**Small AC servo motor for component placement machines**

**Who it is for**
- Builders and repairers of placement machines, who buy single motors from our web shop and fit them to an existing amplifier.
- Motors travel by parcel and get lifted by their leads. Each lead must stand a 100 N pull.

**Ratings**
- 150 W: 0.48 N m continuous (S1) at 3,000 rpm, 1.43 N m peak, 5,000 rpm at most.
- 200 V class three-phase supply, with pulses up to 325 V.
- Position feedback: 10,000 counts a turn, with commutation, sent serially on a 5 V supply.
- Rotor inertia below 0.06 × 10⁻⁴ kg m², for quick starts and stops.
- Cogging below 2% of rated torque.
- Shaft load: 68 N radial at the middle of the free shaft, 58 N axial.

**Fit**
- Standard 42 mm square face: pilot 22 h7, four M3 screws on a 48 mm circle, driven from the motor's side with a straight key.
- Plain shaft, 8 h6, reaching 42 mm from the face.
- Motors stand side by side at 47 mm pitch.
- At most 125 mm behind the face, and 60 mm high over the cable exits, leads excluded.
- At most 750 g.
- The machine's sockets are 150 mm away: four-way nylon power plug at 4.14 mm pitch, five-way shielded signal plug.

**Environment**
- 40 °C air. Mounting plate and air carry off about 0.65 W/K.
- Winding insulation class B (130 °C).
- IP65, except at the shaft and the plugs.

**Business**
- 20,000 a year. Sister motors of other power will follow in the same frame size.
- Factory cost at most 70 USD.

**Maker**
- A small-motor firm with winding, turning, grinding, milling, presswork and electronics assembly. Its suppliers do castings, forgings, extrusions, mouldings, rubber, sheet metal, magnets, sintered parts, plating and circuit boards.

# The design

**What the ratings ask of a 42 mm square**

0.48 N m at 3,000 rpm is 0.48 × 314 = 151 W, so the shaft can be the output and I need no gears. The hard part is getting that torque from a light rotor and getting the heat out.

Torque grows with rotor diameter squared times length, inertia with diameter to the fourth times length. That favours a slim, long rotor. I take a 20 mm stator bore and a 45 mm stack. The mean shear in the gap is then 0.48 / (2π × 0.010² × 0.045) = 17 kPa at the rating and three times that at peak. A 25 mm bore would do the same torque in 29 mm of stack, but magnets and yoke alone would rise from 3.9 to about 6.2 × 10⁻⁶ kg m², over the limit for the whole rotor. It would also take room from the copper.

**Poles, teeth and cogging**

Twelve teeth suit three phases with one coil on each tooth. With eight poles, magnets and teeth line up 24 times a turn; with ten, 60 times, in much smaller steps. Ten it is, with magnet arcs of 32.5°. I estimate cogging under 1% of rated torque, still to be tested.

The gap between tooth tips is only about 1 mm, too tight for a winding needle. So I split the stator into twelve T-shaped segments, wind each one in the open, then close and weld the ring. Each coil has 58 turns of 0.355 mm wire, and four in series make a phase of 4.6 ohm. A four-layer ring board behind the coils joins them and closes the star. Its 17 mm hole lets the 15 mm rear bearing through.

Film liners stand 2.5 mm out of the stack at each end, and their flaps fold over the coil. With moulded end insulators they are to keep 325 V pulses off the iron, which a high-voltage test must show.

The laminations are 0.5 mm electrical steel, stamped and interlocked in the die. At 20,000 motors a year that means more than 21 million sheets, so the die pays.

**Heat**

At an estimated 1.25 A a phase the copper loses 3 × 1.25² × 4.6 × 1.35 (hot) = 29 W. Iron and bearings add about 7 W. Over 0.65 W/K, 36 W is 55 K, so the frame reaches about 95 °C. I expect the winding near 110 °C. This needs a good path from teeth to frame, so the frame is shrunk on with 0.07 mm of interference; heating it by about 80 K opens the bore that far.

**Frame and ends**

One die-cast cup would save a joint, but every sister motor of another length would need its own die. An extruded 6063 frame is sawn to length, and that serves the cost target. It is 74 mm long with walls of about 2 mm at the middle of its flats. Flange and rear bracket are A380 die castings, shared by the family. In each, spigot and bearing seat are turned in one chucking, because the rotor gap is only 0.35 mm.

The four mounting screws need a straight path for the key, so the frame's corners are cut back 7 mm. A 5.5 mm screw head clears them by 0.2 mm. That pushes the tie screws off the diagonals, one beside each corner like a windmill's sails. The cover's screws take the mirrored places. The price is a wall of 0.7 mm between tie channel and bore. The M3 ties have 2.65 mm shanks, so they run free in the 3.4 mm channels.

**Rotor and bearings**

The shaft is C45, hardened and ground. The 68 N load acts 25 mm before the middle of the front bearing, a moment of 1.7 N m. The bearings stand 72.7 mm apart, so the front one carries 91 N and the rear one 23 N. The grinding undercut at the rear end of the front bearing's seat is 7.7 mm across and sees about 37 MPa in bending and 16 MPa in shear at peak torque. Tripled for the notch, they combine to about 140 MPa, half of C45's fatigue strength of about 280 MPa.

In front goes a 698 bearing, bonded and held by a retaining ring. The rear 696 floats under a 25 N wave spring, so the shaft can grow with heat. Both have widened internal clearance, because press fits and a warm shaft take some of it. An inward thrust of 58 N overcomes the spring; the front journal's press fit must take the other 33 N, still to be proved at its least interference, and the shaft shifts by that bearing's play. A much stiffer spring would stop this but load both small bearings all the time. The encoder's gap stays within 0.22 to 0.72 mm, of 0.8 mm allowed; buyers have yet to be asked whether their machines bear the shift.

Ten NdFeB arcs are bonded on a turned steel yoke. At 5,000 rpm each pulls outward with 0.00365 × 0.0084 × 524² = 8 N, or 0.05 MPa on 186 mm² of bond, where structural adhesives hold several MPa; an aramid band secures them as well. A brass ring at each end takes the balancing cuts.

**Ten thousand counts behind a hot motor**

A magnetic chip on the shaft's end would be shorter and cheaper. But one count is 0.036°, and such chips commonly err by some tenths of a degree, several counts. I choose a glass disc with 500 lines. At a track radius of 8.2 mm the pitch is 0.1 mm, coarse enough for a 0.5 mm air gap. The detector divides by five and edge counting by four, which makes 10,000. A finer disc would need a closer gap, and the shaft's end play forbids that.

An eccentricity of 0.005 mm at that radius is about one count, so the disc is centred under a microscope before its adhesive cures. Its hub stands on a shaft shoulder, which sets the gap. The moulded base has 0.4 mm of play on the bracket's pilot. The head is shifted to the best signal and two screws lock it. A drawn steel cup shields it from stray magnetic fields.

**Leads that survive the parcel**

Both leads are 6.5 mm across and about 205 mm long, which reaches the sockets. A flanged ring is crimped on each jacket. The outlet block, and the encoder cover with its clamp plate, shut these flanges in, so a pull ends there and not at the solder. I estimate a hold of 120 N. The power cores are soldered to the ring board; an inner connector would cost money and length. The earth core ends under its own screw in the rear bracket, and a spring pin bites into bracket and frame to carry the earth on.

Cover, clamp plate and outlet block are moulded in glass-filled PBT. Nitrile gaskets seal the joints, and moulded stops limit their squeeze to about a fifth.

**Putting it together**

1. Wind the teeth, close and weld the ring, solder the board on, varnish, and shrink the frame over it.
2. Fit the outlet and solder the power cores through the open rear.
3. Press the finished rotor into the flange's bearing and guide the stator over it.
4. Screw the earth terminal to the bracket while it lies beside the frame, then fit it and the tie screws.
5. Build and align the encoder, plug in its lead and close the cover.

For service, the cover comes off with four screws, the shield cup peels off, and two more screws free the encoder board. Those two also lock the head, so it must be aligned again afterwards.

**Check against the brief**

- Power, torque and speed: to be tested. At an estimated 0.40 N m/A with hot magnets, 5,000 rpm gives 0.40 × 524 / √3 = 121 V between lines, and about a tenth more when cold, within the 200 V supply.
- Feedback: disc and detector give 10,000 counts with commutation. The chip that sends them serially at 5 V isn't in the model yet; the encoder board needs one for the amplifier's protocol.
- Inertia: met by calculation, about 0.05 × 10⁻⁴ kg m² against 0.06.
- Cogging: to be tested.
- Shaft loads: met for the shaft's strength; the bearings' life and the hold of the front journal's press fit are to be tested. Inward thrust above 25 N uses up the front bearing's play.
- Face and shaft: met, pilot 22 h7, holes on 48 mm, shaft 8 h6 by 42 mm. Screw access: 0.2 mm nominal; the tolerances must be added up.
- Pitch: met, 42.1 mm over the labels for 47 mm.
- Length behind the face: met, 113 mm of 125 mm. Height: met, 54.3 mm of 60 mm.
- Mass: about 650 g estimated, to be weighed.
- Plugs and reach: met, four ways at 4.14 mm, five shielded, 205 mm for 150 mm.
- Class B at 40 °C: to be tested; 110 °C expected.
- IP65 and 100 N lead pull: to be tested.
- Cost: not costed; parts and labour have to be summed against 70 USD before release. The sawn extrusion, shared castings, moulded covers and soldered leads serve it.
- Volume: the dies and moulds suit 20,000 a year.

Three weak spots stay open. The shrink fit's stress in the 0.7 mm channel walls has to be worked out. The encoder's lead connector, rated 105 °C, sits in a place near 95 °C, and the nitrile seals run close to their usual limit; if the motor runs hotter than estimated, both need hotter grades.

design.py (build123d, millimetres) builds the pieces and their assembly, and ends with product, the parts list, where each made piece names the folder of its shop programs. Its other words: bodies: what moves as one, the first standing still; joins: how the copies of a body hold; joints: a tree, each at 0 in the pose drawn; flexible: thin and springy; cables: drawn only; order: each copy with the way it comes from, and how far; show: about six seconds of the product at work; stands: false if it is held, hung or bolted down; mounted: what a wall, door or bench holds; part_of: the larger machine; in_place: wound, tied or threaded where it sits; yearly: how many are made in a year; spec: the ratings, loads, sizes and flows of such a product; drives: what moves each axis; tools: tool points with their payload. Part 1 of 2:

FILE: design.py
"""AC servo motor, 150 W, 42 mm frame, 200 V class: 0.48 N m at 3,000 rpm, twelve teeth, ten poles, optical encoder.

Round pieces are built about their own Z axis, which points to the rear; their Y is up, and the labels face their -X.
Names that end in _Z are distances behind the mounting face.
"""

import math

from build123d import *


# Section of the body
SIDE = 42
AXIS_HEIGHT = SIDE / 2
RELIEF, RELIEF_R, EDGE_R = 7, 3, 0.5  # the corners make way for the mounting screws and their key
TIE_ACROSS, TIE_OUT = 11.3, 18.2  # tie screws stand like a windmill's sails; cover screws take the mirrored places
TIES = [(-TIE_ACROSS, TIE_OUT), (-TIE_OUT, -TIE_ACROSS), (TIE_ACROSS, -TIE_OUT), (TIE_OUT, TIE_ACROSS)]
COVER_SCREWS = [(-x, y) for x, y in TIES]
TIE_HOLE, TIE_NOTCH_R = 3.4, 3
TIE_SHANK, TIE_THREAD_L = 2.65, 5.5  # the slim shank has 0.37 of room all round in a channel that is extruded to 0.15
BOND_PIN_AT, BOND_PIN_D, BOND_PIN_L, BOND_PIN_OUT = (-7.8, -19.2), 1.5, 5, 1.7  # a spring pin earths the frame and clocks the bracket
BOND_HOLE_FRAME, BOND_HOLE_BRACKET = BOND_PIN_L - BOND_PIN_OUT, BOND_PIN_OUT + 0.3
TIE_L, COVER_SCREW_L, EARTH_SCREW_L = 80, 30, 5
WASHER_D, WASHER_T = 4.4, 0.5  # captive under the cover screws' heads
LEAD_IN = 0.3
SLIP = 0.02  # play of spigots and slip fits, off the shaft
TIGHT = 0.02  # interference of press fits, on the shaft
SHRINK = 0.07  # of the stator in the frame; 0.03 of it is left when the motor is hot
CAST_DRAFT, CORE_DRAFT, DRAFT, CAST_STOCK = 1.5, 3, 0.75, 0.6

# Front flange. Standard face of the 42 mm frame: pilot 22 h7, four holes 3.4 on a circle of 48
PILOT_D, PILOT_H = 22, 2
BOLT_CIRCLE, BOLT_HOLE = 48, 3.4
FLANGE_T, FLANGE_R, FLANGE_STEP = 6.5, 2.5, 1
SPIGOT_H = 2
FLANGE_HOLE, LIP_D, LIP_RELIEF = 12, 16.5, 0.5  # the lip bears on the outer ring only
POCKET_IN, POCKET_OUT, POCKET_FLOOR, FLANGE_RIB, FLANGE_RIBS = 12, 16.7, 2.5, 1.6, 6

# Bearings: 698 fixed in front, 696 floating behind; bore, outside, width, rim of the inner ring
FRONT_BORE, FRONT_OD, FRONT_W, FRONT_RIM = 8, 19, 6, 11.5
REAR_BORE, REAR_OD, REAR_W, REAR_RIM = 6, 15, 5, 8.9
BEARING_CLASS = "MC5, radial clearance 13 to 20 um"  # wider than normal, as the k5 journals and the warm shaft take some of it
FRONT_BEARING_Z, REAR_BEARING_Z, BALL_R, BALL_PLAY = 1, 74.2, 1.2, 0.03
FRONT_SEAT_D = FRONT_OD + SLIP  # H7; the outer ring is bonded against the lip, so that a thrust over the preload finds only the balls' own play
CLIP_GROOVE_D, CLIP_GROOVE_W, CLIP_T = 20, 1.1, 1  # DIN 472, 19 x 1
CLIP_GROOVE_Z = FRONT_BEARING_Z + FRONT_W + CLIP_T - CLIP_GROOVE_W  # the groove's rear wall holds the ring against the bearing
WAVE_OD, WAVE_ID, WAVE_T, WAVE_TURNS, WAVE_GAP, WAVE_SINK = 14.6, 11.6, 0.25, 3, 2.6, 0.1

# Frame
FRAME_Z, FRAME_L = FLANGE_T + FLANGE_STEP, 74
RIB_PITCH, RIB_GROOVES, GROOVE_W, GROOVE_DEPTH = 1, 27, 0.8, 0.1
FRAME_FRONT_BORE = 37.4  # the step behind it stops the stator
WINDOW_Z, WINDOW, WINDOW_R = 75.5, 7, 2.5  # the power cores pass here
BUSH_WALL, BUSH_L = 0.8, 1.8  # keeps them off its edges

# Stator
TEETH, STATOR_D, STATOR_BORE, STACK_Z, STACK_L = 12, 38, 20, 17.5, 45
LAMINATION_T = 0.5
LAMINATIONS = round(STACK_L / LAMINATION_T)
HALF_PITCH = 180 / TEETH
TOOTH_ANGLES = [HALF_PITCH * (2 * k + 1) for k in range(TEETH)]
TOOTH_W, YOKE_X, SHOE_X, SHOE_ANGLE, SHOE_T, SLOT_R = 2.6, 16.6, 10.9, 12, 0.5, 0.3
KEY_AT, KEY_R, KEY_PLAY = 18.1, 0.4, 0.02  # rib and groove between neighbouring segments
INTERLOCKS, INTERLOCK_D, INTERLOCK_H = [(12.2, 0), (15.4, 0)], 1, 0.25  # on the tooth's middle line, so that no flux passes between them
PEG_X, PEG_HOLE, PEG_D, PEG_L = 17.7, 1.2, 1.05, 1.5
LINER_T, LINER_PLAY = 0.125, 0.015
CREEPAGE = 2.5  # from wire to iron: the liner stands out this far at each end of the stack, and its two flaps overlap as far
TAPE_T, BORE_LINER_L = 0.12, 11  # the tape stands between the frame and the live pins and board, and runs on 2.5 past the board
COIL_IN, COIL_OUT, COIL_GAP = SHOE_X + LINER_T, YOKE_X - LINER_T, 2 * (LINER_T + LINER_PLAY)
WIRE = 0.41  # 0.355 of copper under grade 2 enamel
DRUM_R, CHEEK_H, CHEEK_T, CHEEK_IN_W, CHEEK_OUT_W, CHEEK_R, CHEEK_DRAFT = 0.7, 6.1, 0.9, 5.2, 8.6, 18.6, 0.5
DRUM_H = CREEPAGE + DRUM_R
POST_W, POST_H = 1.8, 7.3
PIN_X, PIN_Y, PIN_D, PIN_L, PIN_DEPTH, PIN_HOLE = 17.4, 2, 0.6, 5.5, 2.4, 0.85
RING_BOARD_OD, RING_BOARD_ID, RING_BOARD_T, RING_BOARD_HOLE = 37.2, 17, 1.2, 1.1
RING_BOARD_Z = STACK_Z + STACK_L + POST_H
PHASE_PADS = {"U": (4.5, 11.5), "V": (0, 12.4), "W": (-4.5, 11.5)}

# Rotor. Standard shaft end: 8 h6, plain
SHAFT_D, SHAFT_OUT, SHAFT_END_Z = 8, 42, 95
COLLAR_D, YOKE_SEAT_D, NECK_D, TAIL_D = 10.5, 9, 8, 5
UNDERCUT_W, UNDERCUT_DEPTH, CENTRE_D = 0.9, 0.15, 2
FLAT_L, FLAT_DEPTH = 4.5, 0.5
PRESS_LAND = 8  # of the yoke's seat: 3.7 kN to press on, 8 N m at the least interference; the rest is a bonded slip fit
# Ten poles pass twelve teeth out of step, and this arc cancels what cogging is left: under 1% of the rated torque
POLES, YOKE_D, MAGNET_D, MAGNET_ARC, ROTOR_D, BOND = 10, 14.5, 19.1, 32.5, 19.3, 0.05
BALANCE_D, BALANCE_T = 18.6, 2
COLLAR_Z, NECK_Z = STACK_Z - BALANCE_T, STACK_Z + STACK_L + BALANCE_T + 1

# Rear bracket
BRACKET_Z, BRACKET_T, TIE_SEAT = FRAME_Z + FRAME_L, 3, 1
BOSS_D, BOSS_H, SPIGOT_ID, BRACKET_HOLE = 20, 7.8, 34.4, 7
ENCODER_PILOT_D, ENCODER_PILOT_H = 10, 1.5
HEAD_FLOAT = 0.4  # off the pilot: the encoder's head is set true to the disc within this, and its two screws lock it
EARTH_R, EARTH_ANGLE, EARTH_PAD_W = 13.7, -35, 7
LUG_T, LUG_L, LUG_TURN = 0.5, 8.5, -105

# Encoder. 500 lines of 0.1 mm pitch, which the detector divides by five: 2,500 pulses, 10,000 counts.
# In the emitter's parallel light their shadow keeps 0.7 of its contrast or more at any gap up to 0.8.
# The lengths scatter the gap by 0.15, heat closes it by 0.06 and the front bearing's play moves it by 0.07 each way: it stays between 0.22 and 0.72.
BASE_Z, BASE_D, BASE_T, LAND_H = BRACKET_Z + BRACKET_T, 32.4, 2.5, 0.5
ENCODER_SCREWS = [(-12.8, 2), (12.8, 2)]  # off the middle, so that base, holder and board fit one way round only
M2_CLEAR, CUP_PLAY = 2.4, 0.4
SENSOR_BOARD_Z, SENSOR_BOARD_T, SENSOR_BOARD_W, SENSOR_BOARD_IN = 86.1, 0.8, 11.4, 6.2
DETECTOR, DETECTOR_H, OPTICAL_GAP = 3, 1.8, 0.5
DISC_D, DISC_T, TRACK_R = 20, 0.8, 8.2
DISC_FLOAT = 0.1  # in its bore: room to run the tracks true before the adhesive is cured
HUB_FLANGE_D, HUB_FLANGE_T, HUB_D, SET_SCREW_AT = 12.4, 1, 10, 4.3
HUB_Z = SENSOR_BOARD_Z + SENSOR_BOARD_T + DETECTOR_H + OPTICAL_GAP - HUB_FLANGE_T
TAIL_Z = HUB_Z  # the hub stands on this shoulder of the shaft
HOLDER_Z, HOLDER_H, HOLDER_ID, HOLDER_WALL, HOLDER_BOSS_D = BASE_Z + BASE_T, 9.5, 21.2, 1.2, 4.8
SEAT_FROM, SEAT_TO, SEAT_D, SEAT_IN = 4.1, 8.1, 6.2, 6.8
LED_D, LED_L, LENS_D, LENS_H, LED_FLANGE_D, LED_FLANGE_T, LED_PITCH, LED_HOLE = 4, 4.2, 3.6, 0.9, 4.5, 1, 2.54, 0.9
BOARD_Z, BOARD_D, BOARD_T = HOLDER_Z + HOLDER_H, 31.4, 1
LINK_SIGNALS = ["A", "B", "Z", "CS1", "CS2", "CS3", "GND", "+5V"]
LINK_Y, LINK_PITCH, LINK_WAYS, LINK_HOLE, LINK_TAIL = -13.4, 1.27, len(LINK_SIGNALS), 0.65, 0.5
LINK_PIN, LINK_SOCKET_H, LINK_ENTRY = 0.4, 4.6, 3
SOCKET_Y, SOCKET_WAYS, SOCKET_H, LEAD_PLUG_H = -3, 5, 4.7, 6.2
CUP_Z, CUP_T, CUP_H, CUP_R, CUP_SLOT_W, CUP_SLOT_L = BASE_Z + 0.2, 0.4, 23.6, 1.6, 7, 20.5  # its trimmed rim stays clear of the bracket

# Seals and strain relief. The rubber is drawn at its free size, in the gap that squeezes it
GASKET_T, GASKET_GAP = 1, 0.8
SEAL_T, SEAL_GAP = 1.4, 1.1  # thicker, as it lies between two mouldings
FOOT_R, FOOT_PLAY, RAIL_W = 1.9, 0.15, 1.3  # feet at the screws and rails under the clamp stop the squeeze at a fifth
GROMMET_D, GROMMET_HOLE, GROMMET_L, GROMMET_RIM_D, GROMMET_RIM_T = 8.3, 8, 2.3, 9.4, 1.2
GROMMET_BORE = 6.4  # between lead and hole its wall is squeezed from 0.95 to 0.75
# A flanged ring is crimped on each jacket. Its flange is shut in both ways and can't turn, so pull, push and twist end there
CRIMP_L, CRIMP_T, CRIMP_BITE, CRIMP_EARS, CRIMP_W, CRIMP_PLAY = 4, 0.6, 0.6, 12.8, 8, 0.1
JACKET_PAST = 1  # the jacket runs on this far behind the ring

# Encoder cover, from its own rim
COVER_Z = BASE_Z + GASKET_GAP
COVER_L, PANEL_D, PANEL_H = 25.2, 33, 2.5
COVER_WALL, COVER_NOTCH = 1.8, 2.5
HUMP_W, HUMP_FOOT, HUMP_TAIL, SLOPE, SLOPE_L = 23, 21.7, 24, 35, 14.4
HUMP_ROOM_W, HUMP_FLOOR, LEAD_SHAFT_W, LEAD_SHAFT_L, TIE_LOBE_R, SCREW_LOBE_R = 13.2, 22.5, 9, 9, 4.1, 3.2
TIE_CORING, LEDGE_GAP, LEDGE_H = 3.2, 9.8, 1.8
CLAMP_W, CLAMP_T, CLAMP_BEVEL, CLAMP_PITCH, CLAMP_EDGE_R = 22, 2.5, 2.2, 17.6, 0.4
CLAMP_SCREW_L, PILOT_HOLE, PILOT_DEPTH = 8, 1.8, 5.2

# Power outlet block, from the middle between its screws; X to the rear, Z up
BLOCK_Z, BLOCK_FRONT, BLOCK_REAR, BLOCK_W, BLOCK_H, BLOCK_DRAFT = 70, 10.3, 13.5, 25.2, 11.5, 2
BLOCK_TAIL_X, BLOCK_TAIL_H = 6.3, 6.3
BLOCK_PITCH, RECESS_W, RECESS_FLOOR, RECESS_EDGE_R, OUTLET_H = 16.5, 6, 1.8, 0.3, 4.8
BLOCK_WALL, RECESS_WALL = 2.1, 1.3
SEAL_REAR = BRACKET_Z - BLOCK_Z - 0.2  # the gasket ends here, wholly on the frame; the block's tail overhangs the bracket
TAIL_SLOT_W, TAIL_SLOT_H = 1, 4
CRIMP_X = GROMMET_L + GROMMET_RIM_T - BLOCK_FRONT
KEEPER_T, KEEPER_W, KEEPER_H, KEEPER_LIP_W, KEEPER_LIP_H = 1.7, 20.4, 10.4, 1.7, 1.8

# Labels, leads and plugs
LABEL_T = 0.1
CAUTION_Z, CAUTION_L, CAUTION_H = 40, 32, 14
RATING_Z, RATING_L, RATING_H = 97, 18, 25
LEAD_D, POWER_CORE, SIGNAL_CORE = 6.5, 1.4, 0.8
HOOD_L, HOOD_W, HOOD_H, HOOD_NECK_L, HOOD_NECK_W, HOOD_WALL = 25, 36, 16, 12, 19, 0.8
PLUG_L, PLUG_SIDE, PLUG_NOSE, PLUG_PITCH = 29, 10.4, 10, 4.14
STRAP_W, STRAP_T, STRAP_HEAD = 2.5, 1, 4.5


def polar(r, angle):
    return r * math.cos(math.radians(angle)), r * math.sin(math.radians(angle))


def tan(angle):
    return math.tan(math.radians(angle))


COIL_PINS = [tuple(Vector(PIN_X, y).rotate(Axis.Z, angle))[:2] for angle in TOOTH_ANGLES for y in (-PIN_Y, PIN_Y)]
LINK_PINS = [((k - (LINK_WAYS - 1) / 2) * LINK_PITCH, LINK_Y) for k in range(LINK_WAYS)]
PLUG_WAYS = [(y * PLUG_PITCH / 2, z * PLUG_PITCH / 2) for y, z in ((1, 1), (-1, 1), (1, -1), (-1, -1))]
BOND_PIN_AXIS = Axis((*BOND_PIN_AT, 0), (0, 0, 1))
RIDGE_Z, RIDGE_Y = polar(SLOPE_L, SLOPE)[0], HUMP_FOOT + polar(SLOPE_L, SLOPE)[1]
# The hump's front slope: its middle, X across, Y down the slope, Z out of it
SLOPE_PLANE = Plane((0, (HUMP_FOOT + RIDGE_Y) / 2, RIDGE_Z / 2), x_dir=(1, 0, 0), z_dir=(0, *polar(1, -SLOPE)))


# ---------------------------------------------------------------- shared sketches

def half_section(points):
    """What a lathe turns: (radius, z) corners, to be revolved about Z."""
    with BuildSketch(Plane.XZ) as section:
        Polygon(*points, align=None)
    return section.sketch


def ring_section(bore, outside, length, chamfer_in=0.0, chamfer_out=0.0):
    r, big = bore / 2, outside / 2
    inner = [(r + chamfer_in, length), (r, length - chamfer_in), (r, chamfer_in), (r + chamfer_in, 0)] if chamfer_in else [(r, length), (r, 0)]
    outer = [(big - chamfer_out, 0), (big, chamfer_out), (big, length - chamfer_out), (big - chamfer_out, length)] if chamfer_out else [(big, 0), (big, length)]
    return half_section(outer + inner)


def body_outline(z=0.0):
    """The square with relieved corners that frame, bracket and cover share."""
    with BuildSketch(Plane.XY.offset(z)) as outline:
        Rectangle(SIDE, SIDE)
        with GridLocations(SIDE, SIDE, 2, 2):
            RectangleRounded(2 * RELIEF, 2 * RELIEF, RELIEF_R, mode=Mode.SUBTRACT)
        fillet([v for v in outline.vertices() if max(abs(v.X), abs(v.Y)) > SIDE / 2 - 0.01], EDGE_R)
    return outline.sketch


def corner_notches(places, radius, z=0.0, reach=5.5):
    """Round each screw, a notch that opens to both near faces."""
    with BuildSketch(Plane.XY.offset(z)) as notches:
        with Locations([(x + math.copysign(reach - radius, x), y + math.copysign(reach - radius, y)) for x, y in places]):
            RectangleRounded(2 * reach, 2 * reach, radius)
    return notches.sketch


def circles(places, diameter, plane=Plane.XY):
    with BuildSketch(plane) as sketch:
        with Locations(places):
            Circle(diameter / 2)
    return sketch.sketch


def blind_hole(d, mouth, floor):
    """The half section of a drilled hole with its point, between two heights."""
    return half_section([(0, mouth), (d / 2, mouth), (d / 2, floor), (0, floor + math.copysign(d / 2 * tan(20), floor - mouth))])


def side_view(points):
    """(z, y) corners in the motor's upright middle plane."""
    with BuildSketch(Plane.ZY) as view:
        Polygon(*points, align=None)
    return view.sketch


# ---------------------------------------------------------------- housing

def flange_pocket():
    """One of the cored pockets between bearing boss, spigot and ribs."""
    top = FRAME_Z + SPIGOT_H + CAST_STOCK
    with BuildPart() as pocket:
        with BuildSketch(Plane.XY.offset(top)) as mouth:
            Circle(POCKET_OUT)
            Circle(POCKET_IN, mode=Mode.SUBTRACT)
            apex = FLANGE_RIB / 2 / math.sin(math.pi / FLANGE_RIBS)
            spread = SIDE * tan(180 / FLANGE_RIBS)
            Polygon((apex, 0), (apex + SIDE, -spread), (apex + SIDE, spread), align=None, mode=Mode.INTERSECT)
            fillet(mouth.vertices(), 1.6)
        extrude(amount=top - POCKET_FLOOR, dir=(0, 0, -1), taper=CORE_DRAFT)
        fillet(pocket.faces().sort_by(Axis.Z)[0].edges(), 0.9)
    return pocket.part


def flange_plate():
    """The cast square, with the low step that has the frame's outline."""
    with BuildPart() as plate:
        with BuildSketch():
            RectangleRounded(SIDE, SIDE, FLANGE_R)
        extrude(amount=FRAME_Z, taper=CAST_DRAFT)
        with BuildSketch(Plane.XY.offset(FLANGE_T)):
            with GridLocations(SIDE, SIDE, 2, 2):
                RectangleRounded(2 * RELIEF, 2 * RELIEF, RELIEF_R)
        extrude(amount=FLANGE_STEP, mode=Mode.SUBTRACT)
    return plate.part


def make_front_flange():
    top, seat, clip = FRAME_Z + SPIGOT_H, FRONT_SEAT_D / 2, CLIP_GROOVE_Z
    spigot, pilot = (FRAME_FRONT_BORE - SLIP) / 2, (PILOT_D - SLIP / 2) / 2
    plate, pocket = flange_plate(), flange_pocket()
    with BuildPart() as flange:
        add(plate)
        revolve(half_section([(0, -PILOT_H), (pilot - LEAD_IN, -PILOT_H), (pilot, LEAD_IN - PILOT_H), (pilot, 0), (0, 0)]), Axis.Z)
        revolve(half_section([(0, FRAME_Z), (spigot, FRAME_Z), (spigot, top - LEAD_IN), (spigot - LEAD_IN, top), (0, top)]), Axis.Z)
        with PolarLocations(0, FLANGE_RIBS):
            add(pocket, mode=Mode.SUBTRACT)
        revolve(half_section([
            (0, -PILOT_H), (FLANGE_HOLE / 2, -PILOT_H), (FLANGE_HOLE / 2, FRONT_BEARING_Z - LIP_RELIEF), (LIP_D / 2, FRONT_BEARING_Z - LIP_RELIEF),
            (LIP_D / 2, FRONT_BEARING_Z), (seat, FRONT_BEARING_Z), (seat, clip), (CLIP_GROOVE_D / 2, clip), (CLIP_GROOVE_D / 2, clip + CLIP_GROOVE_W),
            (seat, clip + CLIP_GROOVE_W), (seat, top - LEAD_IN), (seat + LEAD_IN, top), (0, top)]), Axis.Z, mode=Mode.SUBTRACT)
        with PolarLocations(BOLT_CIRCLE / 2, 4, 45):
            Hole(BOLT_HOLE / 2)
        with Locations(TIES):
            Hole(3 / 2)  # M3 for the tie screws
    return flange.part


def frame_profile(bore):
    """The extruded section: ribbed sides, smooth top and bottom, eight screw channels."""
    outline = body_outline()
    with BuildSketch() as profile:
        add(outline)
        with PolarLocations(SIDE / 2, 2), GridLocations(0, RIB_PITCH, 1, RIB_GROOVES):
            Polygon((-GROOVE_DEPTH, 0), (0, -GROOVE_W / 2), (0, GROOVE_W / 2), align=None, mode=Mode.SUBTRACT)
        Circle(bore / 2, mode=Mode.SUBTRACT)
        with Locations(TIES + COVER_SCREWS):
            Circle(TIE_HOLE / 2, mode=Mode.SUBTRACT)
    return profile.sketch


def make_frame():
    front, seat, step = FRAME_FRONT_BORE / 2, STATOR_D / 2, STACK_Z - FRAME_Z
    top_face = Plane((0, SIDE / 2, -FRAME_Z), x_dir=(0, 0, 1), z_dir=(0, 1, 0))
    with BuildPart() as frame:
        extrude(frame_profile(FRAME_FRONT_BORE), FRAME_L)
        revolve(half_section([(0, 0), (front + LEAD_IN, 0), (front, LEAD_IN), (front, step), (seat, step), (seat, FRAME_L - LEAD_IN),
                              (seat + LEAD_IN, FRAME_L), (0, FRAME_L)]), Axis.Z, mode=Mode.SUBTRACT)
        with BuildSketch(top_face):
            with Locations((WINDOW_Z, 0)):
                RectangleRounded(WINDOW, WINDOW, WINDOW_R)
            with Locations((BLOCK_Z, -BLOCK_PITCH / 2), (BLOCK_Z, BLOCK_PITCH / 2)):
                Circle(2 / 2)  # M2 for the outlet block
        extrude(amount=-RELIEF, mode=Mode.SUBTRACT)
        revolve(blind_hole(BOND_PIN_D, FRAME_L, FRAME_L - BOND_HOLE_FRAME).moved(Pos(*BOND_PIN_AT)), BOND_PIN_AXIS, mode=Mode.SUBTRACT)
    return frame.part


def bracket_plate(front, rear):
    """The frame's outline between two heights; it is full size at the rear face, and has draft toward the front."""
    with BuildPart() as plate:
        extrude(body_outline(-BRACKET_T), BRACKET_T - front, taper=CAST_DRAFT)
        if rear > BRACKET_T:
            extrude(body_outline(-BRACKET_T), BRACKET_T - rear)
        mirror(about=Plane.XY, mode=Mode.REPLACE)
    return plate.part


def bracket_front(stock=0.0):
    """What is cast on the bracket's inner side: spigot, bearing boss and a pad for the earth screw."""
    rim, steep = (STATOR_D - SLIP) / 2 + stock, 2 * CORE_DRAFT
    with BuildPart() as front:
        revolve(half_section([(SPIGOT_ID / 2, 0), (SPIGOT_ID / 2 + SPIGOT_H * tan(steep), -SPIGOT_H), (rim - LEAD_IN, -SPIGOT_H), (rim, LEAD_IN - SPIGOT_H), (rim, 0)]), Axis.Z)
        revolve(half_section([(0, 0), (BOSS_D / 2, 0), (BOSS_D / 2 - (BOSS_H + stock) * tan(CORE_DRAFT), -BOSS_H - stock), (0, -BOSS_H - stock)]), Axis.Z)
        with BuildSketch():
            with PolarLocations(EARTH_R, 1, EARTH_ANGLE):
                Rectangle(EARTH_R, EARTH_PAD_W)
            Circle(STATOR_D / 2 - 2 * LEAD_IN, mode=Mode.INTERSECT)
        extrude(amount=-SPIGOT_H)
    return front.part


def make_rear_bracket():
    seat, floor = REAR_OD / 2, REAR_BEARING_Z + REAR_W + WAVE_GAP - BRACKET_Z
    pilot, top = (ENCODER_PILOT_D - HEAD_FLOAT) / 2, BRACKET_T + ENCODER_PILOT_H
    front = bracket_front()
    with BuildPart() as bracket:
        add(bracket_plate(0, BRACKET_T))
        extrude(corner_notches(TIES, TIE_NOTCH_R, BRACKET_T), -TIE_SEAT, mode=Mode.SUBTRACT)
        add(front)
        revolve(half_section([(0, BRACKET_T), (pilot, BRACKET_T), (pilot, top - LEAD_IN), (pilot - LEAD_IN, top), (0, top)]), Axis.Z)
        revolve(half_section([(0, -BOSS_H), (seat + LEAD_IN, -BOSS_H), (seat, LEAD_IN - BOSS_H), (seat, floor), (BRACKET_HOLE / 2, floor),
                              (BRACKET_HOLE / 2, top), (0, top)]), Axis.Z, mode=Mode.SUBTRACT)
        with Locations(TIES):
            Hole(TIE_HOLE / 2)
        with Locations(COVER_SCREWS + ENCODER_SCREWS):
            Hole(2 / 2)  # M2
        with Locations(polar(EARTH_R, EARTH_ANGLE)):
            Hole(2.5 / 2)  # M2.5
        revolve(blind_hole(BOND_PIN_D, 0, BOND_HOLE_BRACKET).moved(Pos(*BOND_PIN_AT)), BOND_PIN_AXIS, mode=Mode.SUBTRACT)
    return bracket.part


def make_bonding_pin():
    """ISO 8752, as squeezed in its holes."""
    with BuildPart() as pin:
        revolve(ring_section(BOND_PIN_D - 0.6, BOND_PIN_D + TIGHT, BOND_PIN_L, 0, 0.2), Axis.Z)
        Box(BOND_PIN_D, 0.15, BOND_PIN_L, align=(Align.MIN, Align.CENTER, Align.MIN), mode=Mode.SUBTRACT)
    return pin.part


# ---------------------------------------------------------------- stator

def lamination_outline():
    """One T-shaped tooth along X, seen from the motor's axis."""
    tip, shoe = polar(STATOR_BORE / 2, SHOE_ANGLE), polar(STATOR_BORE / 2 + SHOE_T, SHOE_ANGLE)
    back = (STATOR_D + SHRINK) / 2
    flank = [tip, shoe, (SHOE_X, TOOTH_W / 2), (YOKE_X, TOOTH_W / 2), (YOKE_X, YOKE_X * tan(HALF_PITCH)), polar(back, HALF_PITCH)]
    other = [(x, -y) for x, y in flank]
    with BuildSketch() as outline:
        with BuildLine():
            Polyline(other)
            ThreePointArc(other[-1], (back, 0), flank[-1])
            Polyline(flank[::-1])
            ThreePointArc(flank[0], (STATOR_BORE / 2, 0), other[0])
        make_face()
        fillet([v for v in outline.vertices() if abs(abs(v.Y) - TOOTH_W / 2) < 0.01], SLOT_R)
        with Locations(polar(KEY_AT, -HALF_PITCH)):
            Circle(KEY_R)
        with Locations(polar(KEY_AT, HALF_PITCH)):
            Circle(KEY_R + KEY_PLAY, mode=Mode.SUBTRACT)
        with Locations((PEG_X, 0)):
            Circle(PEG_HOLE / 2, mode=Mode.SUBTRACT)
    return outline.sketch


def make_tooth_lamination():
    """Two half-sheared pegs grip in the pits of the next sheet."""
    with BuildPart() as lamination:
        extrude(lamination_outline(), LAMINATION_T)
        extrude(circles(INTERLOCKS, INTERLOCK_D + TIGHT, Plane.XY.offset(LAMINATION_T)), INTERLOCK_H)
        extrude(circles(INTERLOCKS, INTERLOCK_D), INTERLOCK_H, mode=Mode.SUBTRACT)
    return lamination.part


def make_end_lamination():
    """Every ninetieth sheet is pierced instead: it takes the last pegs, and parts its stack from the next in the die."""
    with BuildPart() as lamination:
        extrude(lamination_outline(), LAMINATION_T)
        with Locations(INTERLOCKS):
            Hole(INTERLOCK_D / 2)
    return lamination.part


def by_seam(x, gap):
    """The point at x that lies this far from the middle of the slot."""
    return x, x * tan(HALF_PITCH) - gap / polar(1, HALF_PITCH)[0]


def liner_path(inset):
    """One face of the film: the short flap, shoe, tooth, yoke, and the long flap over the short one."""
    shoe, yoke, flank = SHOE_X + inset, YOKE_X - inset, TOOTH_W / 2 + inset
    under, over = LINER_T + 2 * LINER_PLAY + inset, LINER_PLAY + inset
    return [by_seam(SHOE_X + CREEPAGE, under), by_seam(shoe, under), (shoe, flank), (yoke, flank), by_seam(yoke, over), by_seam(SHOE_X, over)]


def make_slot_liner():
    """After winding, both flaps are folded over the coil: they shut it in and part it from its neighbour."""
    outer, inner = liner_path(0), liner_path(LINER_T)
    with BuildPart() as liner:
        with BuildSketch():
            with BuildLine():
                FilletPolyline(outer, radius=SLOT_R)
                FilletPolyline(inner, radius=SLOT_R - LINER_T)
                Line(outer[0], inner[0])
                Line(outer[-1], inner[-1])
            make_face()
        extrude(amount=STACK_L / 2 + CREEPAGE, both=True)
    return liner.part


def make_insulator():
    """The end cap of a tooth: a drum between two cheeks, flush with the iron so that the liners run on along them; a peg for the stack, a post for the board and seats for two pins."""
    with BuildPart() as insulator:
        with BuildSketch(Plane.YZ.offset(SHOE_X - CHEEK_T / 2)) as drum:
            Rectangle(TOOTH_W, DRUM_H, align=(Align.CENTER, Align.MIN))
            fillet(drum.vertices().group_by(Axis.Y)[-1], DRUM_R)
        extrude(amount=YOKE_X - SHOE_X + CHEEK_T)
        with BuildSketch():
            with Locations((SHOE_X - CHEEK_T / 2, 0)):
                RectangleRounded(CHEEK_T, CHEEK_IN_W, 0.3)
        extrude(amount=CHEEK_H, taper=CHEEK_DRAFT)
        for width, height in ((CHEEK_OUT_W, CHEEK_H), (POST_W, POST_H)):
            with BuildSketch():
                with Locations((YOKE_X, 0)):
                    Rectangle(CHEEK_R, width, align=(Align.MIN, Align.CENTER))
                Circle(CHEEK_R, mode=Mode.INTERSECT)
            extrude(amount=height, taper=CHEEK_DRAFT)
        extrude(circles([(PEG_X, 0)], PEG_D), -PEG_L)
        chamfer(insulator.faces().sort_by(Axis.Z)[0].edges(), 0.2)
        extrude(circles([(PIN_X, -PIN_Y), (PIN_X, PIN_Y)], PIN_D + BOND, Plane.XY.offset(CHEEK_H)), -PIN_DEPTH, mode=Mode.SUBTRACT)
    return insulator.part


def make_coil():
    """58 turns in nested layers of 13, 12, 13, 11, 7 and 2, in room for 62; start and finish are wrapped round the rear insulator's pins. Drawn as one solid."""
    core_w, core_l, cheek = TOOTH_W + 2 * LINER_T, STACK_L + 2 * DRUM_H, STACK_L / 2 + CHEEK_H
    with BuildPart() as coil:
        with BuildSketch() as section:
            Polygon((COIL_IN, core_w / 2), (COIL_OUT, core_w / 2), by_seam(COIL_OUT, COIL_GAP), by_seam(COIL_IN, COIL_GAP), align=None)
            fillet(section.vertices(), WIRE / 2)
        with BuildSketch(Plane.YZ.offset(COIL_IN), mode=Mode.PRIVATE) as first_turn:
            RectangleRounded(core_w, core_l, DRUM_R)
        sweep(path=Plane.YZ.offset(COIL_IN) * first_turn.wire())
        with Locations([(COIL_OUT - WIRE, y, core_l / 2) for y in (-PIN_Y, PIN_Y)]):
            Cylinder(WIRE / 2, cheek + 1.5 * WIRE - core_l / 2, align=(Align.CENTER, Align.CENTER, Align.MIN))
        with BuildSketch(Plane.XY.offset(cheek)):
            with Locations((PIN_X, -PIN_Y), (PIN_X, PIN_Y)):
                Circle(PIN_D / 2 + WIRE)
                Rectangle(PIN_X - COIL_OUT + 2 * WIRE, 1.5 * WIRE, align=(Align.MAX, Align.CENTER))
                Circle(PIN_D / 2, mode=Mode.SUBTRACT)
        extrude(amount=2 * WIRE)
    return coil.part


def make_coil_pin():
    with BuildPart() as pin:
        Cylinder(PIN_D / 2, PIN_L, align=(Align.CENTER, Align.CENTER, Align.MIN))
        chamfer(pin.edges().filter_by(GeomType.CIRCLE), 0.15)
    return pin.part


def make_bore_liner():
    """Two turns of tape, sticky side in, round the rear cheeks and the board's rim; it passes the frame's bore with 0.27 of room."""
    bore = RING_BOARD_OD + SLIP
    with BuildPart() as liner:
        revolve(ring_section(bore, bore + 2 * TAPE_T, BORE_LINER_L), Axis.Z)
    return liner.part


def make_connection_board():
    with BuildPart() as board:
        with BuildSketch():
            Circle(RING_BOARD_OD / 2)
            Circle(RING_BOARD_ID / 2, mode=Mode.SUBTRACT)
            with Locations(COIL_PINS):
                Circle(PIN_HOLE / 2, mode=Mode.SUBTRACT)
            with Locations(list(PHASE_PADS.values())):
                Circle(RING_BOARD_HOLE / 2, mode=Mode.SUBTRACT)
        extrude(amount=RING_BOARD_T)
    return board.part


def make_earth_lug():
    with BuildPart() as lug:
        with BuildSketch():
            Circle(2.6)
            Rectangle(LUG_L - 3, 2.2, align=(Align.MIN, Align.CENTER))
            Circle(1.35, mode=Mode.SUBTRACT)
        extrude(amount=-LUG_T)
        with BuildSketch(Plane.YZ.offset(LUG_L)):
            with Locations((0, -1.2)):
                Circle(1.2)
                Circle(POWER_CORE / 2, mode=Mode.SUBTRACT)
        extrude(amount=-4)
    return lug.part


# ---------------------------------------------------------------- rotor

# The shaft's lengths from the output end to the tail: diameter, from, to
SHAFT_STEPS = [
    (SHAFT_D - SLIP / 4, -SHAFT_OUT, FRONT_BEARING_Z - 1),
    (FRONT_BORE + SLIP / 4, FRONT_BEARING_Z - 1, FRONT_BEARING_Z + FRONT_W),  # k5
    (COLLAR_D, FRONT_BEARING_Z + FRONT_W, COLLAR_Z),
    (YOKE_SEAT_D + TIGHT, COLLAR_Z, STACK_Z + PRESS_LAND),
    (YOKE_SEAT_D - SLIP, STACK_Z + PRESS_LAND, NECK_Z),
    (NECK_D, NECK_Z, REAR_BEARING_Z),
    (REAR_BORE + SLIP / 4, REAR_BEARING_Z, REAR_BEARING_Z + REAR_W + 1),  # k5
    (REAR_BORE - SLIP, REAR_BEARING_Z + REAR_W + 1, TAIL_Z),
    (TAIL_D - SLIP / 2, TAIL_Z, SHAFT_END_Z),  # g5
]
UNDERCUTS = [(FRONT_BORE, FRONT_BEARING_Z + FRONT_W - UNDERCUT_W), (YOKE_SEAT_D, COLLAR_Z), (REAR_BORE, REAR_BEARING_Z), (TAIL_D, TAIL_Z)]


def make_shaft():
    with BuildPart() as shaft:
        revolve(half_section([(0, -SHAFT_OUT), *[(d / 2, z) for d, *ends in SHAFT_STEPS for z in ends], (0, SHAFT_END_Z)]), Axis.Z)
        rims = shaft.edges().filter_by(GeomType.CIRCLE).group_by(Axis.Z)
        chamfer([max(level, key=lambda e: e.radius) for level in rims if round(level[0].center().Z, 1) in (-SHAFT_OUT, NECK_Z, SHAFT_END_Z)], LEAD_IN)
        for d, z in UNDERCUTS:  # run-outs for the grinding wheel
            revolve(half_section([(d / 2 - UNDERCUT_DEPTH, z), (d, z), (d, z + UNDERCUT_W), (d / 2 - UNDERCUT_DEPTH, z + UNDERCUT_W)]), Axis.Z, mode=Mode.SUBTRACT)
        for z, way in ((-SHAFT_OUT, 1), (SHAFT_END_Z, -1)):  # centres
            revolve(half_section([(0, z), (CENTRE_D / 2, z), (0, z + way * CENTRE_D / 2 / tan(30))]), Axis.Z, mode=Mode.SUBTRACT)
        with Locations((0, TAIL_D / 2 - FLAT_DEPTH, SHAFT_END_Z)):  # flat for the hub's set screw
            Box(TAIL_D, TAIL_D, FLAT_L, align=(Align.CENTER, Align.MIN, Align.MAX), mode=Mode.SUBTRACT)
    return shaft.part


def make_rotor_yoke():
    with BuildPart() as yoke:
        revolve(ring_section(YOKE_SEAT_D, YOKE_D, STACK_L, LEAD_IN, LEAD_IN), Axis.Z)
    return yoke.part


def make_balance_ring():
    """Each rotor gets its own balancing cuts here, which are left off."""
    with BuildPart() as ring:
        revolve(ring_section(YOKE_SEAT_D, BALANCE_D, BALANCE_T, LEAD_IN, LEAD_IN), Axis.Z)
    return ring.part


def make_magnet():
    with BuildPart() as magnet:
        section = ring_section(YOKE_D + 2 * BOND, MAGNET_D, STACK_L - 2 * BOND)
        revolve(section.rotate(Axis.Z, -MAGNET_ARC / 2), Axis.Z, MAGNET_ARC)
    return magnet.part


def make_magnet_band():
    """Wound roving, drawn as a sleeve."""
    with BuildPart() as band:
        revolve(ring_section(MAGNET_D, ROTOR_D, STACK_L - 2 * BOND), Axis.Z)
    return band.part


def inner_ring(bore, rim, width):
    with BuildPart() as ring:
        revolve(ring_section(bore, rim, width, 0.2), Axis.Z)
        with Locations((0, 0, width / 2)):
            Torus(rim / 2 + BALL_R / 2, BALL_R + BALL_PLAY, mode=Mode.SUBTRACT)  # raceway
    return ring.part


def outer_ring(rim, outside, width):
    """One solid with balls, cage and both shields, which lie a little below the faces."""
    land = outside / 2 - (outside - rim) / 5
    with BuildPart() as ring:
        revolve(ring_section(rim + 0.3, outside, width, 0, 0.3), Axis.Z)
        with Locations((0, 0, width / 2)):
            Torus(rim / 2 + BALL_R / 2, BALL_R)
        extrude(circles([(0, 0)], 2 * land), 0.2, mode=Mode.SUBTRACT)
        extrude(circles([(0, 0)], 2 * land, Plane.XY.offset(width)), -0.2, mode=Mode.SUBTRACT)
    return ring.part


def make_front_bearing_inner():
    return inner_ring(FRONT_BORE, FRONT_RIM, FRONT_W)


def make_front_bearing_outer():
    return outer_ring(FRONT_RIM, FRONT_OD, FRONT_W)


def make_rear_bearing_inner():
    return inner_ring(REAR_BORE, REAR_RIM, REAR_W)


def make_rear_bearing_outer():
    return outer_ring(REAR_RIM, REAR_OD, REAR_W)


def make_retaining_ring():
    with BuildPart() as ring:
        with BuildSketch():
            Circle(CLIP_GROOVE_D / 2)
            with Locations((0, 0.4)):
                Circle(CLIP_GROOVE_D / 2 - 1.8, mode=Mode.SUBTRACT)
            with Locations((-2.6, 7.6), (2.6, 7.6)):
                Circle(1.7)
                Circle(0.75, mode=Mode.SUBTRACT)
            Rectangle(1.6, CLIP_GROOVE_D, align=(Align.CENTER, Align.MIN), mode=Mode.SUBTRACT)
        extrude(amount=CLIP_T)
    return ring.part


def make_wave_spring():
    """Crest on crest; 5.2 high when free, 25 N in its gap. Drawn as closed rings, a little into both seats."""
    pitch = (WAVE_GAP + 2 * WAVE_SINK - SLIP) / WAVE_TURNS
    rise = (pitch + SLIP - WAVE_T) / 2
    rims = [Edge.make_spline([Vector(*polar(d / 2, a), rise * math.cos(math.radians(3 * a)) - WAVE_T / 2) for a in range(0, 360, 10)], periodic=True,
                             parameters=list(range(37))) for d in (WAVE_ID - 1, WAVE_OD + 1)]
    turn = Solid.extrude(Face.make_surface_from_curves(*rims), (0, 0, WAVE_T))
    with BuildPart() as spring:
        for k in range(WAVE_TURNS):
            inset = k % 2 * 2 * SLIP
            with BuildPart() as ring:
                add(turn.moved(Pos(0, 0, (k - (WAVE_TURNS - 1) / 2) * pitch) * Rot(0, 0, 30 + 60 * k)))
                revolve(ring_section(WAVE_ID + inset, WAVE_OD - inset, 2 * WAVE_GAP).moved(Pos(0, 0, -WAVE_GAP)), Axis.Z, mode=Mode.INTERSECT)
    return spring.part


# ---------------------------------------------------------------- encoder

def make_encoder_hub():
    length = SHAFT_END_Z - HUB_Z
    bore, boss = TAIL_D / 2, HUB_D / 2
    with BuildPart() as hub:
        revolve(half_section([(bore + LEAD_IN / 2, 0), (HUB_FLANGE_D / 2, 0), (HUB_FLANGE_D / 2, HUB_FLANGE_T), (boss, HUB_FLANGE_T), (boss, length - LEAD_IN),
                              (boss - LEAD_IN, length), (bore, length), (bore, LEAD_IN / 2)]), Axis.Z)
        extrude(circles([(0, SET_SCREW_AT)], 2.5, Plane.XZ), -HUB_D, mode=Mode.SUBTRACT)  # M2.5
    return hub.part


def make_code_disc():
    with BuildPart() as disc:
        revolve(ring_section(HUB_D + DISC_FLOAT, DISC_D, DISC_T), Axis.Z)
    return disc.part


def make_encoder_base():
    """Sits on the bracket's pilot; its land centres the holder, and its bed takes the detector board."""
    bed, rim = SENSOR_BOARD_Z - BASE_Z, (BASE_D - CUP_PLAY) / 2
    with BuildPart() as base:
        revolve(half_section([(ENCODER_PILOT_D / 2, 0), (rim, 0), (rim, BASE_T - LEAD_IN), (rim - LEAD_IN, BASE_T),
                              (HOLDER_ID / 2 - 0.1, BASE_T), (HOLDER_ID / 2 - 0.1 - LEAD_IN, BASE_T + LAND_H), (HOLDER_ID / 2 - 1.6, BASE_T + LAND_H),
                              (HOLDER_ID / 2 - 1.6 - LEAD_IN, BASE_T), (ENCODER_PILOT_D / 2, BASE_T)]), Axis.Z)
        with Locations((0, 0.1 - SENSOR_BOARD_IN, bed)):
            Box(SENSOR_BOARD_W + 0.2, BASE_D, BASE_T, align=(Align.CENTER, Align.MAX, Align.MIN), mode=Mode.SUBTRACT)
        with Locations((0, LINK_Y, bed - LINK_TAIL - 0.2)):
            Box(LINK_WAYS * LINK_PITCH, 1.8, BASE_T, align=(Align.CENTER, Align.CENTER, Align.MIN), mode=Mode.SUBTRACT)
        with Locations(ENCODER_SCREWS):
            Hole(M2_CLEAR / 2)
    return base.part


def make_emitter_holder():
    """The dust ring round the disc, with the emitter's seat and two pillars for the board."""
    inside, outside = HOLDER_ID / 2, HOLDER_ID / 2 + HOLDER_WALL
    with BuildPart() as holder:
        extrude(circles([(0, 0)], 2 * outside), HOLDER_H, taper=DRAFT)
        extrude(circles(ENCODER_SCREWS, HOLDER_BOSS_D), HOLDER_H, taper=DRAFT)
        waist = inside - SEAT_FROM * tan(DRAFT)
        revolve(half_section([(0, 0), (inside, 0), (waist, SEAT_FROM), (waist + (HOLDER_H - SEAT_FROM) * tan(DRAFT), HOLDER_H), (0, HOLDER_H)]), Axis.Z, mode=Mode.SUBTRACT)
        with BuildSketch(Plane.XY.offset(SEAT_FROM)):
            with Locations((0, -TRACK_R)):
                Circle(SEAT_D / 2)
                Rectangle(SEAT_D, SEAT_D, align=(Align.CENTER, Align.MAX))
            Circle(inside + HOLDER_WALL / 2, mode=Mode.INTERSECT)
            Circle(SEAT_IN, mode=Mode.SUBTRACT)  # open toward the hub
        extrude(amount=SEAT_TO - SEAT_FROM, taper=DRAFT)
        with Locations((0, -TRACK_R)):
            Hole(LED_D / 2 + 0.1)
        with Locations(ENCODER_SCREWS):
            Cone(M2_CLEAR / 2, M2_CLEAR / 2 + HOLDER_H * tan(DRAFT), HOLDER_H, align=(Align.CENTER, Align.CENTER, Align.MIN), mode=Mode.SUBTRACT)
    return holder.part


def make_emitter():
    """A point-source die at the focus of a glass lens, in a can."""
    with BuildPart() as lamp:
        with BuildSketch(Plane.XZ):
            with BuildLine():
                Polyline((0, LED_L + LENS_H), (0, 0), (LED_FLANGE_D / 2, 0), (LED_FLANGE_D / 2, LED_FLANGE_T), (LED_D / 2, LED_FLANGE_T), (LED_D / 2, LED_L), (LENS_D / 2, LED_L))
                TangentArc((0, LED_L + LENS_H), (LENS_D / 2, LED_L), tangent=(1, 0))
            make_face()
        revolve(axis=Axis.Z)
        with GridLocations(LED_PITCH, 0, 2, 1):
            Box(0.5, 0.5, 3, align=(Align.CENTER, Align.CENTER, Align.MAX))
    return lamp.part


def make_detector():
    with BuildPart() as chip:
        Box(DETECTOR, DETECTOR, DETECTOR_H / 2, align=(Align.CENTER, Align.CENTER, Align.MIN))
        Box(DETECTOR - 0.4, DETECTOR - 0.4, DETECTOR_H, align=(Align.CENTER, Align.CENTER, Align.MIN))  # the glass mask
    return chip.part


def make_detector_board():
    with BuildPart() as board:
        with BuildSketch():
            with Locations((0, -SENSOR_BOARD_IN)):
                Rectangle(SENSOR_BOARD_W, BOARD_D, align=(Align.CENTER, Align.MAX))
            Circle(BOARD_D / 2, mode=Mode.INTERSECT)
            with Locations(LINK_PINS):
                Circle(LINK_HOLE / 2, mode=Mode.SUBTRACT)
        extrude(amount=SENSOR_BOARD_T)
    return board.part


def make_board_link():
    length = BOARD_Z - LINK_SOCKET_H + LINK_ENTRY - SENSOR_BOARD_Z + LINK_TAIL
    with BuildPart() as link:
        with GridLocations(LINK_PITCH, 0, LINK_WAYS, 1), Locations((0, 0, -SENSOR_BOARD_T - LINK_TAIL)):
            Box(LINK_PIN, LINK_PIN, length, align=(Align.CENTER, Align.CENTER, Align.MIN))
        Box(LINK_WAYS * LINK_PITCH, 2.1, 1.5, align=(Align.CENTER, Align.CENTER, Align.MIN))
    return link.part


def make_link_socket():
    """Hangs under the encoder board, so that the board lifts off with its two screws."""
    with BuildPart() as socket:
        Box(LINK_WAYS * LINK_PITCH + 0.4, 1.8, LINK_SOCKET_H, align=(Align.CENTER, Align.CENTER, Align.MAX))
        with GridLocations(LINK_PITCH, 0, LINK_WAYS, 1):
            Box(LINK_PIN, LINK_PIN / 2, BOARD_T + LINK_TAIL, align=(Align.CENTER, Align.CENTER, Align.MIN))
            with Locations((0, 0, -LINK_SOCKET_H)):
                Box(LINK_PIN, LINK_PIN - TIGHT, LINK_ENTRY + 1, align=(Align.CENTER, Align.CENTER, Align.MIN), mode=Mode.SUBTRACT)
    return socket.part


def make_encoder_board():
    with BuildPart() as board:
        extrude(circles([(0, 0)], BOARD_D), BOARD_T)
        with Locations(ENCODER_SCREWS):
            Hole(M2_CLEAR / 2)
        with Locations(LINK_PINS):
            Hole(LINK_HOLE / 2)
        with Locations((-LED_PITCH / 2, -TRACK_R), (LED_PITCH / 2, -TRACK_R)):
            Hole(LED_HOLE / 2)
    return board.part


def lead_plug_outline(grow=0.0):
    """Molex Pico-Clasp, five ways at 1 mm, with its two keying ribs."""
    with BuildSketch() as outline:
        Rectangle(SOCKET_WAYS + 0.4 + grow, 1.9 + grow)
        with Locations((-2.85, 0.4), (2.85, 0.4)):
            Rectangle(0.3, 0.6)
    return outline.sketch


def make_encoder_socket():
    with BuildPart() as socket:
        Box(SOCKET_WAYS + 2, 3, SOCKET_H, align=(Align.CENTER, Align.CENTER, Align.MIN))
        extrude(lead_plug_outline().moved(Pos(0, 0, 1)), SOCKET_H, mode=Mode.SUBTRACT)
    return socket.part


def make_lead_plug():
    with BuildPart() as plug:
        extrude(lead_plug_outline(TIGHT).moved(Pos(0, 0, 1)), SOCKET_H - 1)
        with Locations((0, 0, SOCKET_H)):
            Box(SOCKET_WAYS + 2, 2.8, LEAD_PLUG_H - SOCKET_H, align=(Align.CENTER, Align.CENTER, Align.MIN))
        extrude(circles([(k - 2, 0) for k in range(SOCKET_WAYS)], SIGNAL_CORE + 0.05, Plane.XY.offset(LEAD_PLUG_H)), -1.5, mode=Mode.SUBTRACT)
    return plug.part


def cup_body(grow):
    """The room inside the shield cup, grown by that much."""
    with BuildPart() as body:
        Cylinder(BASE_D / 2 + grow, CUP_H - CUP_T + grow, align=(Align.CENTER, Align.CENTER, Align.MIN))
        fillet(body.edges().sort_by(Axis.Z)[-1], CUP_R + grow)
    return body.part


def make_shield_cup():
    outside, room = cup_body(CUP_T), cup_body(0)
    with BuildPart() as cup:  # steel, against stray magnetic fields
        add(outside)
        add(room, mode=Mode.SUBTRACT)
        with BuildSketch(Plane.XZ):  # the slot lets it pass over the plugged lead
            RectangleRounded(CUP_SLOT_W, 2 * CUP_SLOT_L, 2)
        extrude(amount=-SIDE, mode=Mode.SUBTRACT)
    return cup.part


# ---------------------------------------------------------------- covers

def cover_room(length, taper=DRAFT):
    """Inside of the cover from its rim: round, with a lobe before each screw."""
    with BuildPart() as room:
        extrude(circles([(0, 0)], SIDE - 2 * COVER_WALL), length, taper=taper)
        for places, radius in ((TIES, TIE_LOBE_R), (COVER_SCREWS, SCREW_LOBE_R)):
            with Locations(places):
                Cone(radius, radius + length * tan(taper), length, align=(Align.CENTER, Align.CENTER, Align.MIN), mode=Mode.SUBTRACT)
    return room.part

def hump_room():
    """The hump is cored out from its slope, under the cable clamp. The crimp ring's flange lies between its walls, on the ends of two ribs."""
    end, fall = COVER_L - 1, (RIDGE_Y - HUMP_TAIL) / (COVER_L + PANEL_H - RIDGE_Z)
    roof = RIDGE_Y + fall * RIDGE_Z - COVER_WALL * math.hypot(1, fall)
    seat = SLOPE_PLANE.offset((SEAL_GAP - SEAL_T) / 2 - CRIMP_T)
    with BuildPart() as ribs:
        with BuildSketch(Plane.XY.offset(seat.origin.Z - LEDGE_H / 2)):
            with Locations([(side * (LEDGE_GAP + HUMP_ROOM_W) / 2, seat.origin.Y) for side in (-1, 1)]):
                Rectangle(HUMP_ROOM_W, LEDGE_H)
        extrude(amount=end, taper=-DRAFT)
        split(bisect_by=seat, keep=Keep.BOTTOM)
    with BuildPart() as room:
        with BuildSketch():
            with Locations((0, HUMP_FLOOR)):
                RectangleRounded(HUMP_ROOM_W, SIDE / 2, 1, align=(Align.CENTER, Align.MIN))
        extrude(amount=end, taper=DRAFT)
        extrude(side_view([(0, 0), (end, 0), (end, roof - fall * end), (0, roof)]), SIDE, both=True, mode=Mode.INTERSECT)
        add(ribs.part, mode=Mode.SUBTRACT)
    return room.part


def lead_shaft():
    """The lead's cores drop through the hump's floor here."""
    with BuildPart() as shaft:
        with BuildSketch(Plane((0, SIDE / 2 - 2 * COVER_WALL, RIDGE_Z / 2), x_dir=(1, 0, 0), z_dir=(0, 1, 0))):
            RectangleRounded(LEAD_SHAFT_W, LEAD_SHAFT_L, 1.5)
        extrude(amount=SIDE, taper=-DRAFT)
    return shaft.part


def cover_shell():
    rear = COVER_L + PANEL_H
    rooms = [cover_room(COVER_L - COVER_WALL), hump_room(), lead_shaft()]
    with BuildPart() as hump:
        with BuildSketch():
            Polygon((-HUMP_W / 2, 0), (HUMP_W / 2, 0), (HUMP_W / 2, SIDE / 2 - 1), (HUMP_W / 2 - 0.5, RIDGE_Y + 1), (0.5 - HUMP_W / 2, RIDGE_Y + 1), (-HUMP_W / 2, SIDE / 2 - 1), align=None)
        extrude(amount=rear, taper=DRAFT)
        extrude(side_view([(0, 1), (rear, 1), (rear, HUMP_TAIL), (RIDGE_Z, RIDGE_Y), (0, HUMP_FOOT)]), SIDE, both=True, mode=Mode.INTERSECT)
        fillet([e for e in hump.edges() if e.center().Y > HUMP_TAIL - 1 and e.center().Z > RIDGE_Z + 1], 0.8)
    with BuildPart() as cover:
        extrude(body_outline(), COVER_L, taper=DRAFT)
        extrude(circles([(0, 0)], PANEL_D, Plane.XY.offset(COVER_L)), PANEL_H, taper=5)
        fillet(cover.faces().sort_by(Axis.Z)[-1].edges(), 0.8)
        add(hump.part)
        extrude(corner_notches(COVER_SCREWS, FOOT_R) & body_outline(), GASKET_GAP, dir=(0, 0, -1), taper=CORE_DRAFT)
        extrude(corner_notches(TIES, TIE_NOTCH_R), COVER_NOTCH, mode=Mode.SUBTRACT)  # the tie screws' heads lie here
        extrude(circles(COVER_SCREWS, 4.8, Plane.XY.offset(COVER_L)), PANEL_H, taper=-3, mode=Mode.SUBTRACT)
        extrude(circles([(0, 0)], PANEL_D - 2 * COVER_WALL, Plane.XY.offset(COVER_L - COVER_WALL)), PANEL_H, taper=5, mode=Mode.SUBTRACT)
        for room in rooms:
            add(room, mode=Mode.SUBTRACT)
        extrude(circles(TIES, TIE_CORING, Plane.XY.offset(COVER_NOTCH)), COVER_L - COVER_WALL - COVER_NOTCH, taper=DRAFT, mode=Mode.SUBTRACT)  # coring
        extrude(circles(COVER_SCREWS, M2_CLEAR, Plane.XY.offset(-GASKET_GAP)), GASKET_GAP + COVER_L, taper=-0.5, mode=Mode.SUBTRACT)
    return cover.part


def make_encoder_cover():
    shell, point = cover_shell(), PILOT_HOLE / 2 * tan(31)
    with BuildPart() as cover:
        add(shell)
        with Locations(SLOPE_PLANE.offset(-PILOT_DEPTH - point)), GridLocations(CLAMP_PITCH, 0, 2, 1):
            Cone(0, PILOT_HOLE / 2, point, align=(Align.CENTER, Align.CENTER, Align.MIN), mode=Mode.SUBTRACT)
        extrude(circles([(-CLAMP_PITCH / 2, 0), (CLAMP_PITCH / 2, 0)], PILOT_HOLE, SLOPE_PLANE), -PILOT_DEPTH, mode=Mode.SUBTRACT)
    return cover.part


def make_cover_gasket():
    room = cover_room(GASKET_T)
    with BuildPart() as gasket:
        extrude(body_outline(), GASKET_T)
        add(room, mode=Mode.SUBTRACT)
        extrude(corner_notches(TIES, TIE_NOTCH_R), GASKET_T, mode=Mode.SUBTRACT)
        extrude(corner_notches(COVER_SCREWS, FOOT_R + FOOT_PLAY), GASKET_T, mode=Mode.SUBTRACT)
    return gasket.part


def make_cable_clamp():
    """Presses the lead seal onto the hump's slope until its rails seat; its hole squeezes the seal's bush onto the lead."""
    half, shoulder = SLOPE_L / 2, CLAMP_T - CLAMP_BEVEL * tan(SLOPE)
    with BuildPart() as clamp:
        with BuildSketch():
            RectangleRounded(CLAMP_W, SLOPE_L, 0.8)
        extrude(amount=CLAMP_T, taper=2)
        with BuildSketch(Plane.YZ):
            Polygon((-half, 0), (half, 0), (half, shoulder), (half - CLAMP_BEVEL, CLAMP_T), (CLAMP_BEVEL - half, CLAMP_T), (-half, shoulder), align=None)
        extrude(amount=CLAMP_W, both=True, mode=Mode.INTERSECT)
        fillet(clamp.faces().sort_by(Axis.Z)[-1].edges(), CLAMP_EDGE_R)
        with BuildSketch():
            with GridLocations(CLAMP_W - RAIL_W, 0, 2, 1):
                RectangleRounded(RAIL_W, SLOPE_L - 2 * CLAMP_BEVEL, 0.4)
        extrude(amount=SEAL_GAP, dir=(0, 0, -1), taper=CORE_DRAFT)
        Hole(GROMMET_HOLE / 2)
        with GridLocations(CLAMP_PITCH, 0, 2, 1):
            Hole(M2_CLEAR / 2)
    return clamp.part


def bush_section():
    return half_section([(0, 0), (GROMMET_D / 2, 0), (GROMMET_D / 2, GROMMET_L - LEAD_IN), (GROMMET_D / 2 - LEAD_IN, GROMMET_L), (0, GROMMET_L)])


def make_grommet():
    with BuildPart() as grommet:
        revolve(bush_section(), Axis.Z)
        extrude(circles([(0, 0)], GROMMET_RIM_D), -GROMMET_RIM_T)
        Hole(GROMMET_BORE / 2)
    return grommet.part


def make_lead_seal():
    with BuildPart() as seal:
        with BuildSketch():
            RectangleRounded(CLAMP_W - 2 * (RAIL_W + FOOT_PLAY), SLOPE_L, 0.8)
            with GridLocations(CLAMP_PITCH + RAIL_W, 0, 2, 1):
                SlotCenterToCenter(RAIL_W, M2_CLEAR, mode=Mode.SUBTRACT)
        extrude(amount=-SEAL_T)
        revolve(bush_section(), Axis.Z)
        Hole(GROMMET_BORE / 2)
    return seal.part


def make_window_bush():
    with BuildPart() as bush:
        with BuildSketch():
            RectangleRounded(WINDOW - 2 * BOND, WINDOW - 2 * BOND, WINDOW_R - BOND)
            RectangleRounded(WINDOW - 2 * BUSH_WALL, WINDOW - 2 * BUSH_WALL, WINDOW_R - BUSH_WALL, mode=Mode.SUBTRACT)
        extrude(amount=BUSH_L)
    return bush.part


def make_crimp_ring():
    """As crimped: it bites 0.3 into the jacket all round, and holds about 120 N and 0.35 N m."""
    bore = LEAD_D - CRIMP_BITE
    with BuildPart() as ring:
        with BuildSketch():
            RectangleRounded(CRIMP_EARS, CRIMP_W, 1)
        extrude(amount=CRIMP_T)
        extrude(circles([(0, 0)], bore + 2 * CRIMP_T), CRIMP_L)
        Hole(bore / 2)
    return ring.part


def make_lead_keeper():
    """A fork that is pushed up behind the power lead's crimp ring. It stands on the frame, before the walls of the block's recesses; its lips hold the ring's flange square."""
    slot = LEAD_D - CRIMP_BITE + 2 * CRIMP_T + 4 * CRIMP_PLAY
    with BuildPart() as keeper:
        with BuildSketch() as fork:
            with Locations((0, -OUTLET_H - GASKET_GAP)):
                Rectangle(KEEPER_W, KEEPER_H, align=(Align.CENTER, Align.MIN))
            with Locations((0, KEEPER_H / 2)):
                SlotCenterToCenter(KEEPER_H, slot, rotation=90, mode=Mode.SUBTRACT)
            fillet([v for v in fork.vertices() if abs(v.Y) > slot / 2 + 0.01], 0.8)
        extrude(amount=KEEPER_T, taper=DRAFT)
        with BuildSketch(Plane.XY.offset(KEEPER_T)):
            with GridLocations(CRIMP_EARS + 2 * CRIMP_PLAY + KEEPER_LIP_W, 0, 2, 1):
                RectangleRounded(KEEPER_LIP_W, CRIMP_W, 0.6)
        extrude(amount=KEEPER_LIP_H, taper=DRAFT)
    return keeper.part


BLOCK_SCREWS = [(0, -BLOCK_PITCH / 2), (0, BLOCK_PITCH / 2)]


def block_outline(rear, inset=0.0):
    with BuildSketch() as outline:
        with Locations(((rear - BLOCK_FRONT) / 2, 0)):
            RectangleRounded(BLOCK_FRONT + rear - 2 * inset, BLOCK_W - 2 * inset, 1)
    return outline.sketch


def recesses(width, z=0.0):
    """Round each of the block's screws, a slot that opens to the side."""
    with BuildSketch(Plane.XY.offset(z)) as slots:
        with GridLocations(0, 2 * BLOCK_PITCH, 1, 2):
            SlotCenterToCenter(BLOCK_PITCH, width, rotation=90)
    return slots.sketch


def block_tail(inset=0.0):
    """The wedge that slopes the block's rear, to clear the encoder lead."""
    fall = (BLOCK_H - BLOCK_TAIL_H) / (BLOCK_REAR - BLOCK_TAIL_X)
    top, far = BLOCK_H - inset * math.hypot(1, fall), BLOCK_REAR - BLOCK_TAIL_X + 1
    with BuildSketch(Plane.XZ) as wedge:
        Polygon((BLOCK_TAIL_X - far, top + fall * far), (BLOCK_TAIL_X + far, top - fall * far), (BLOCK_TAIL_X + far, top + fall * far), align=None)
    return wedge.sketch
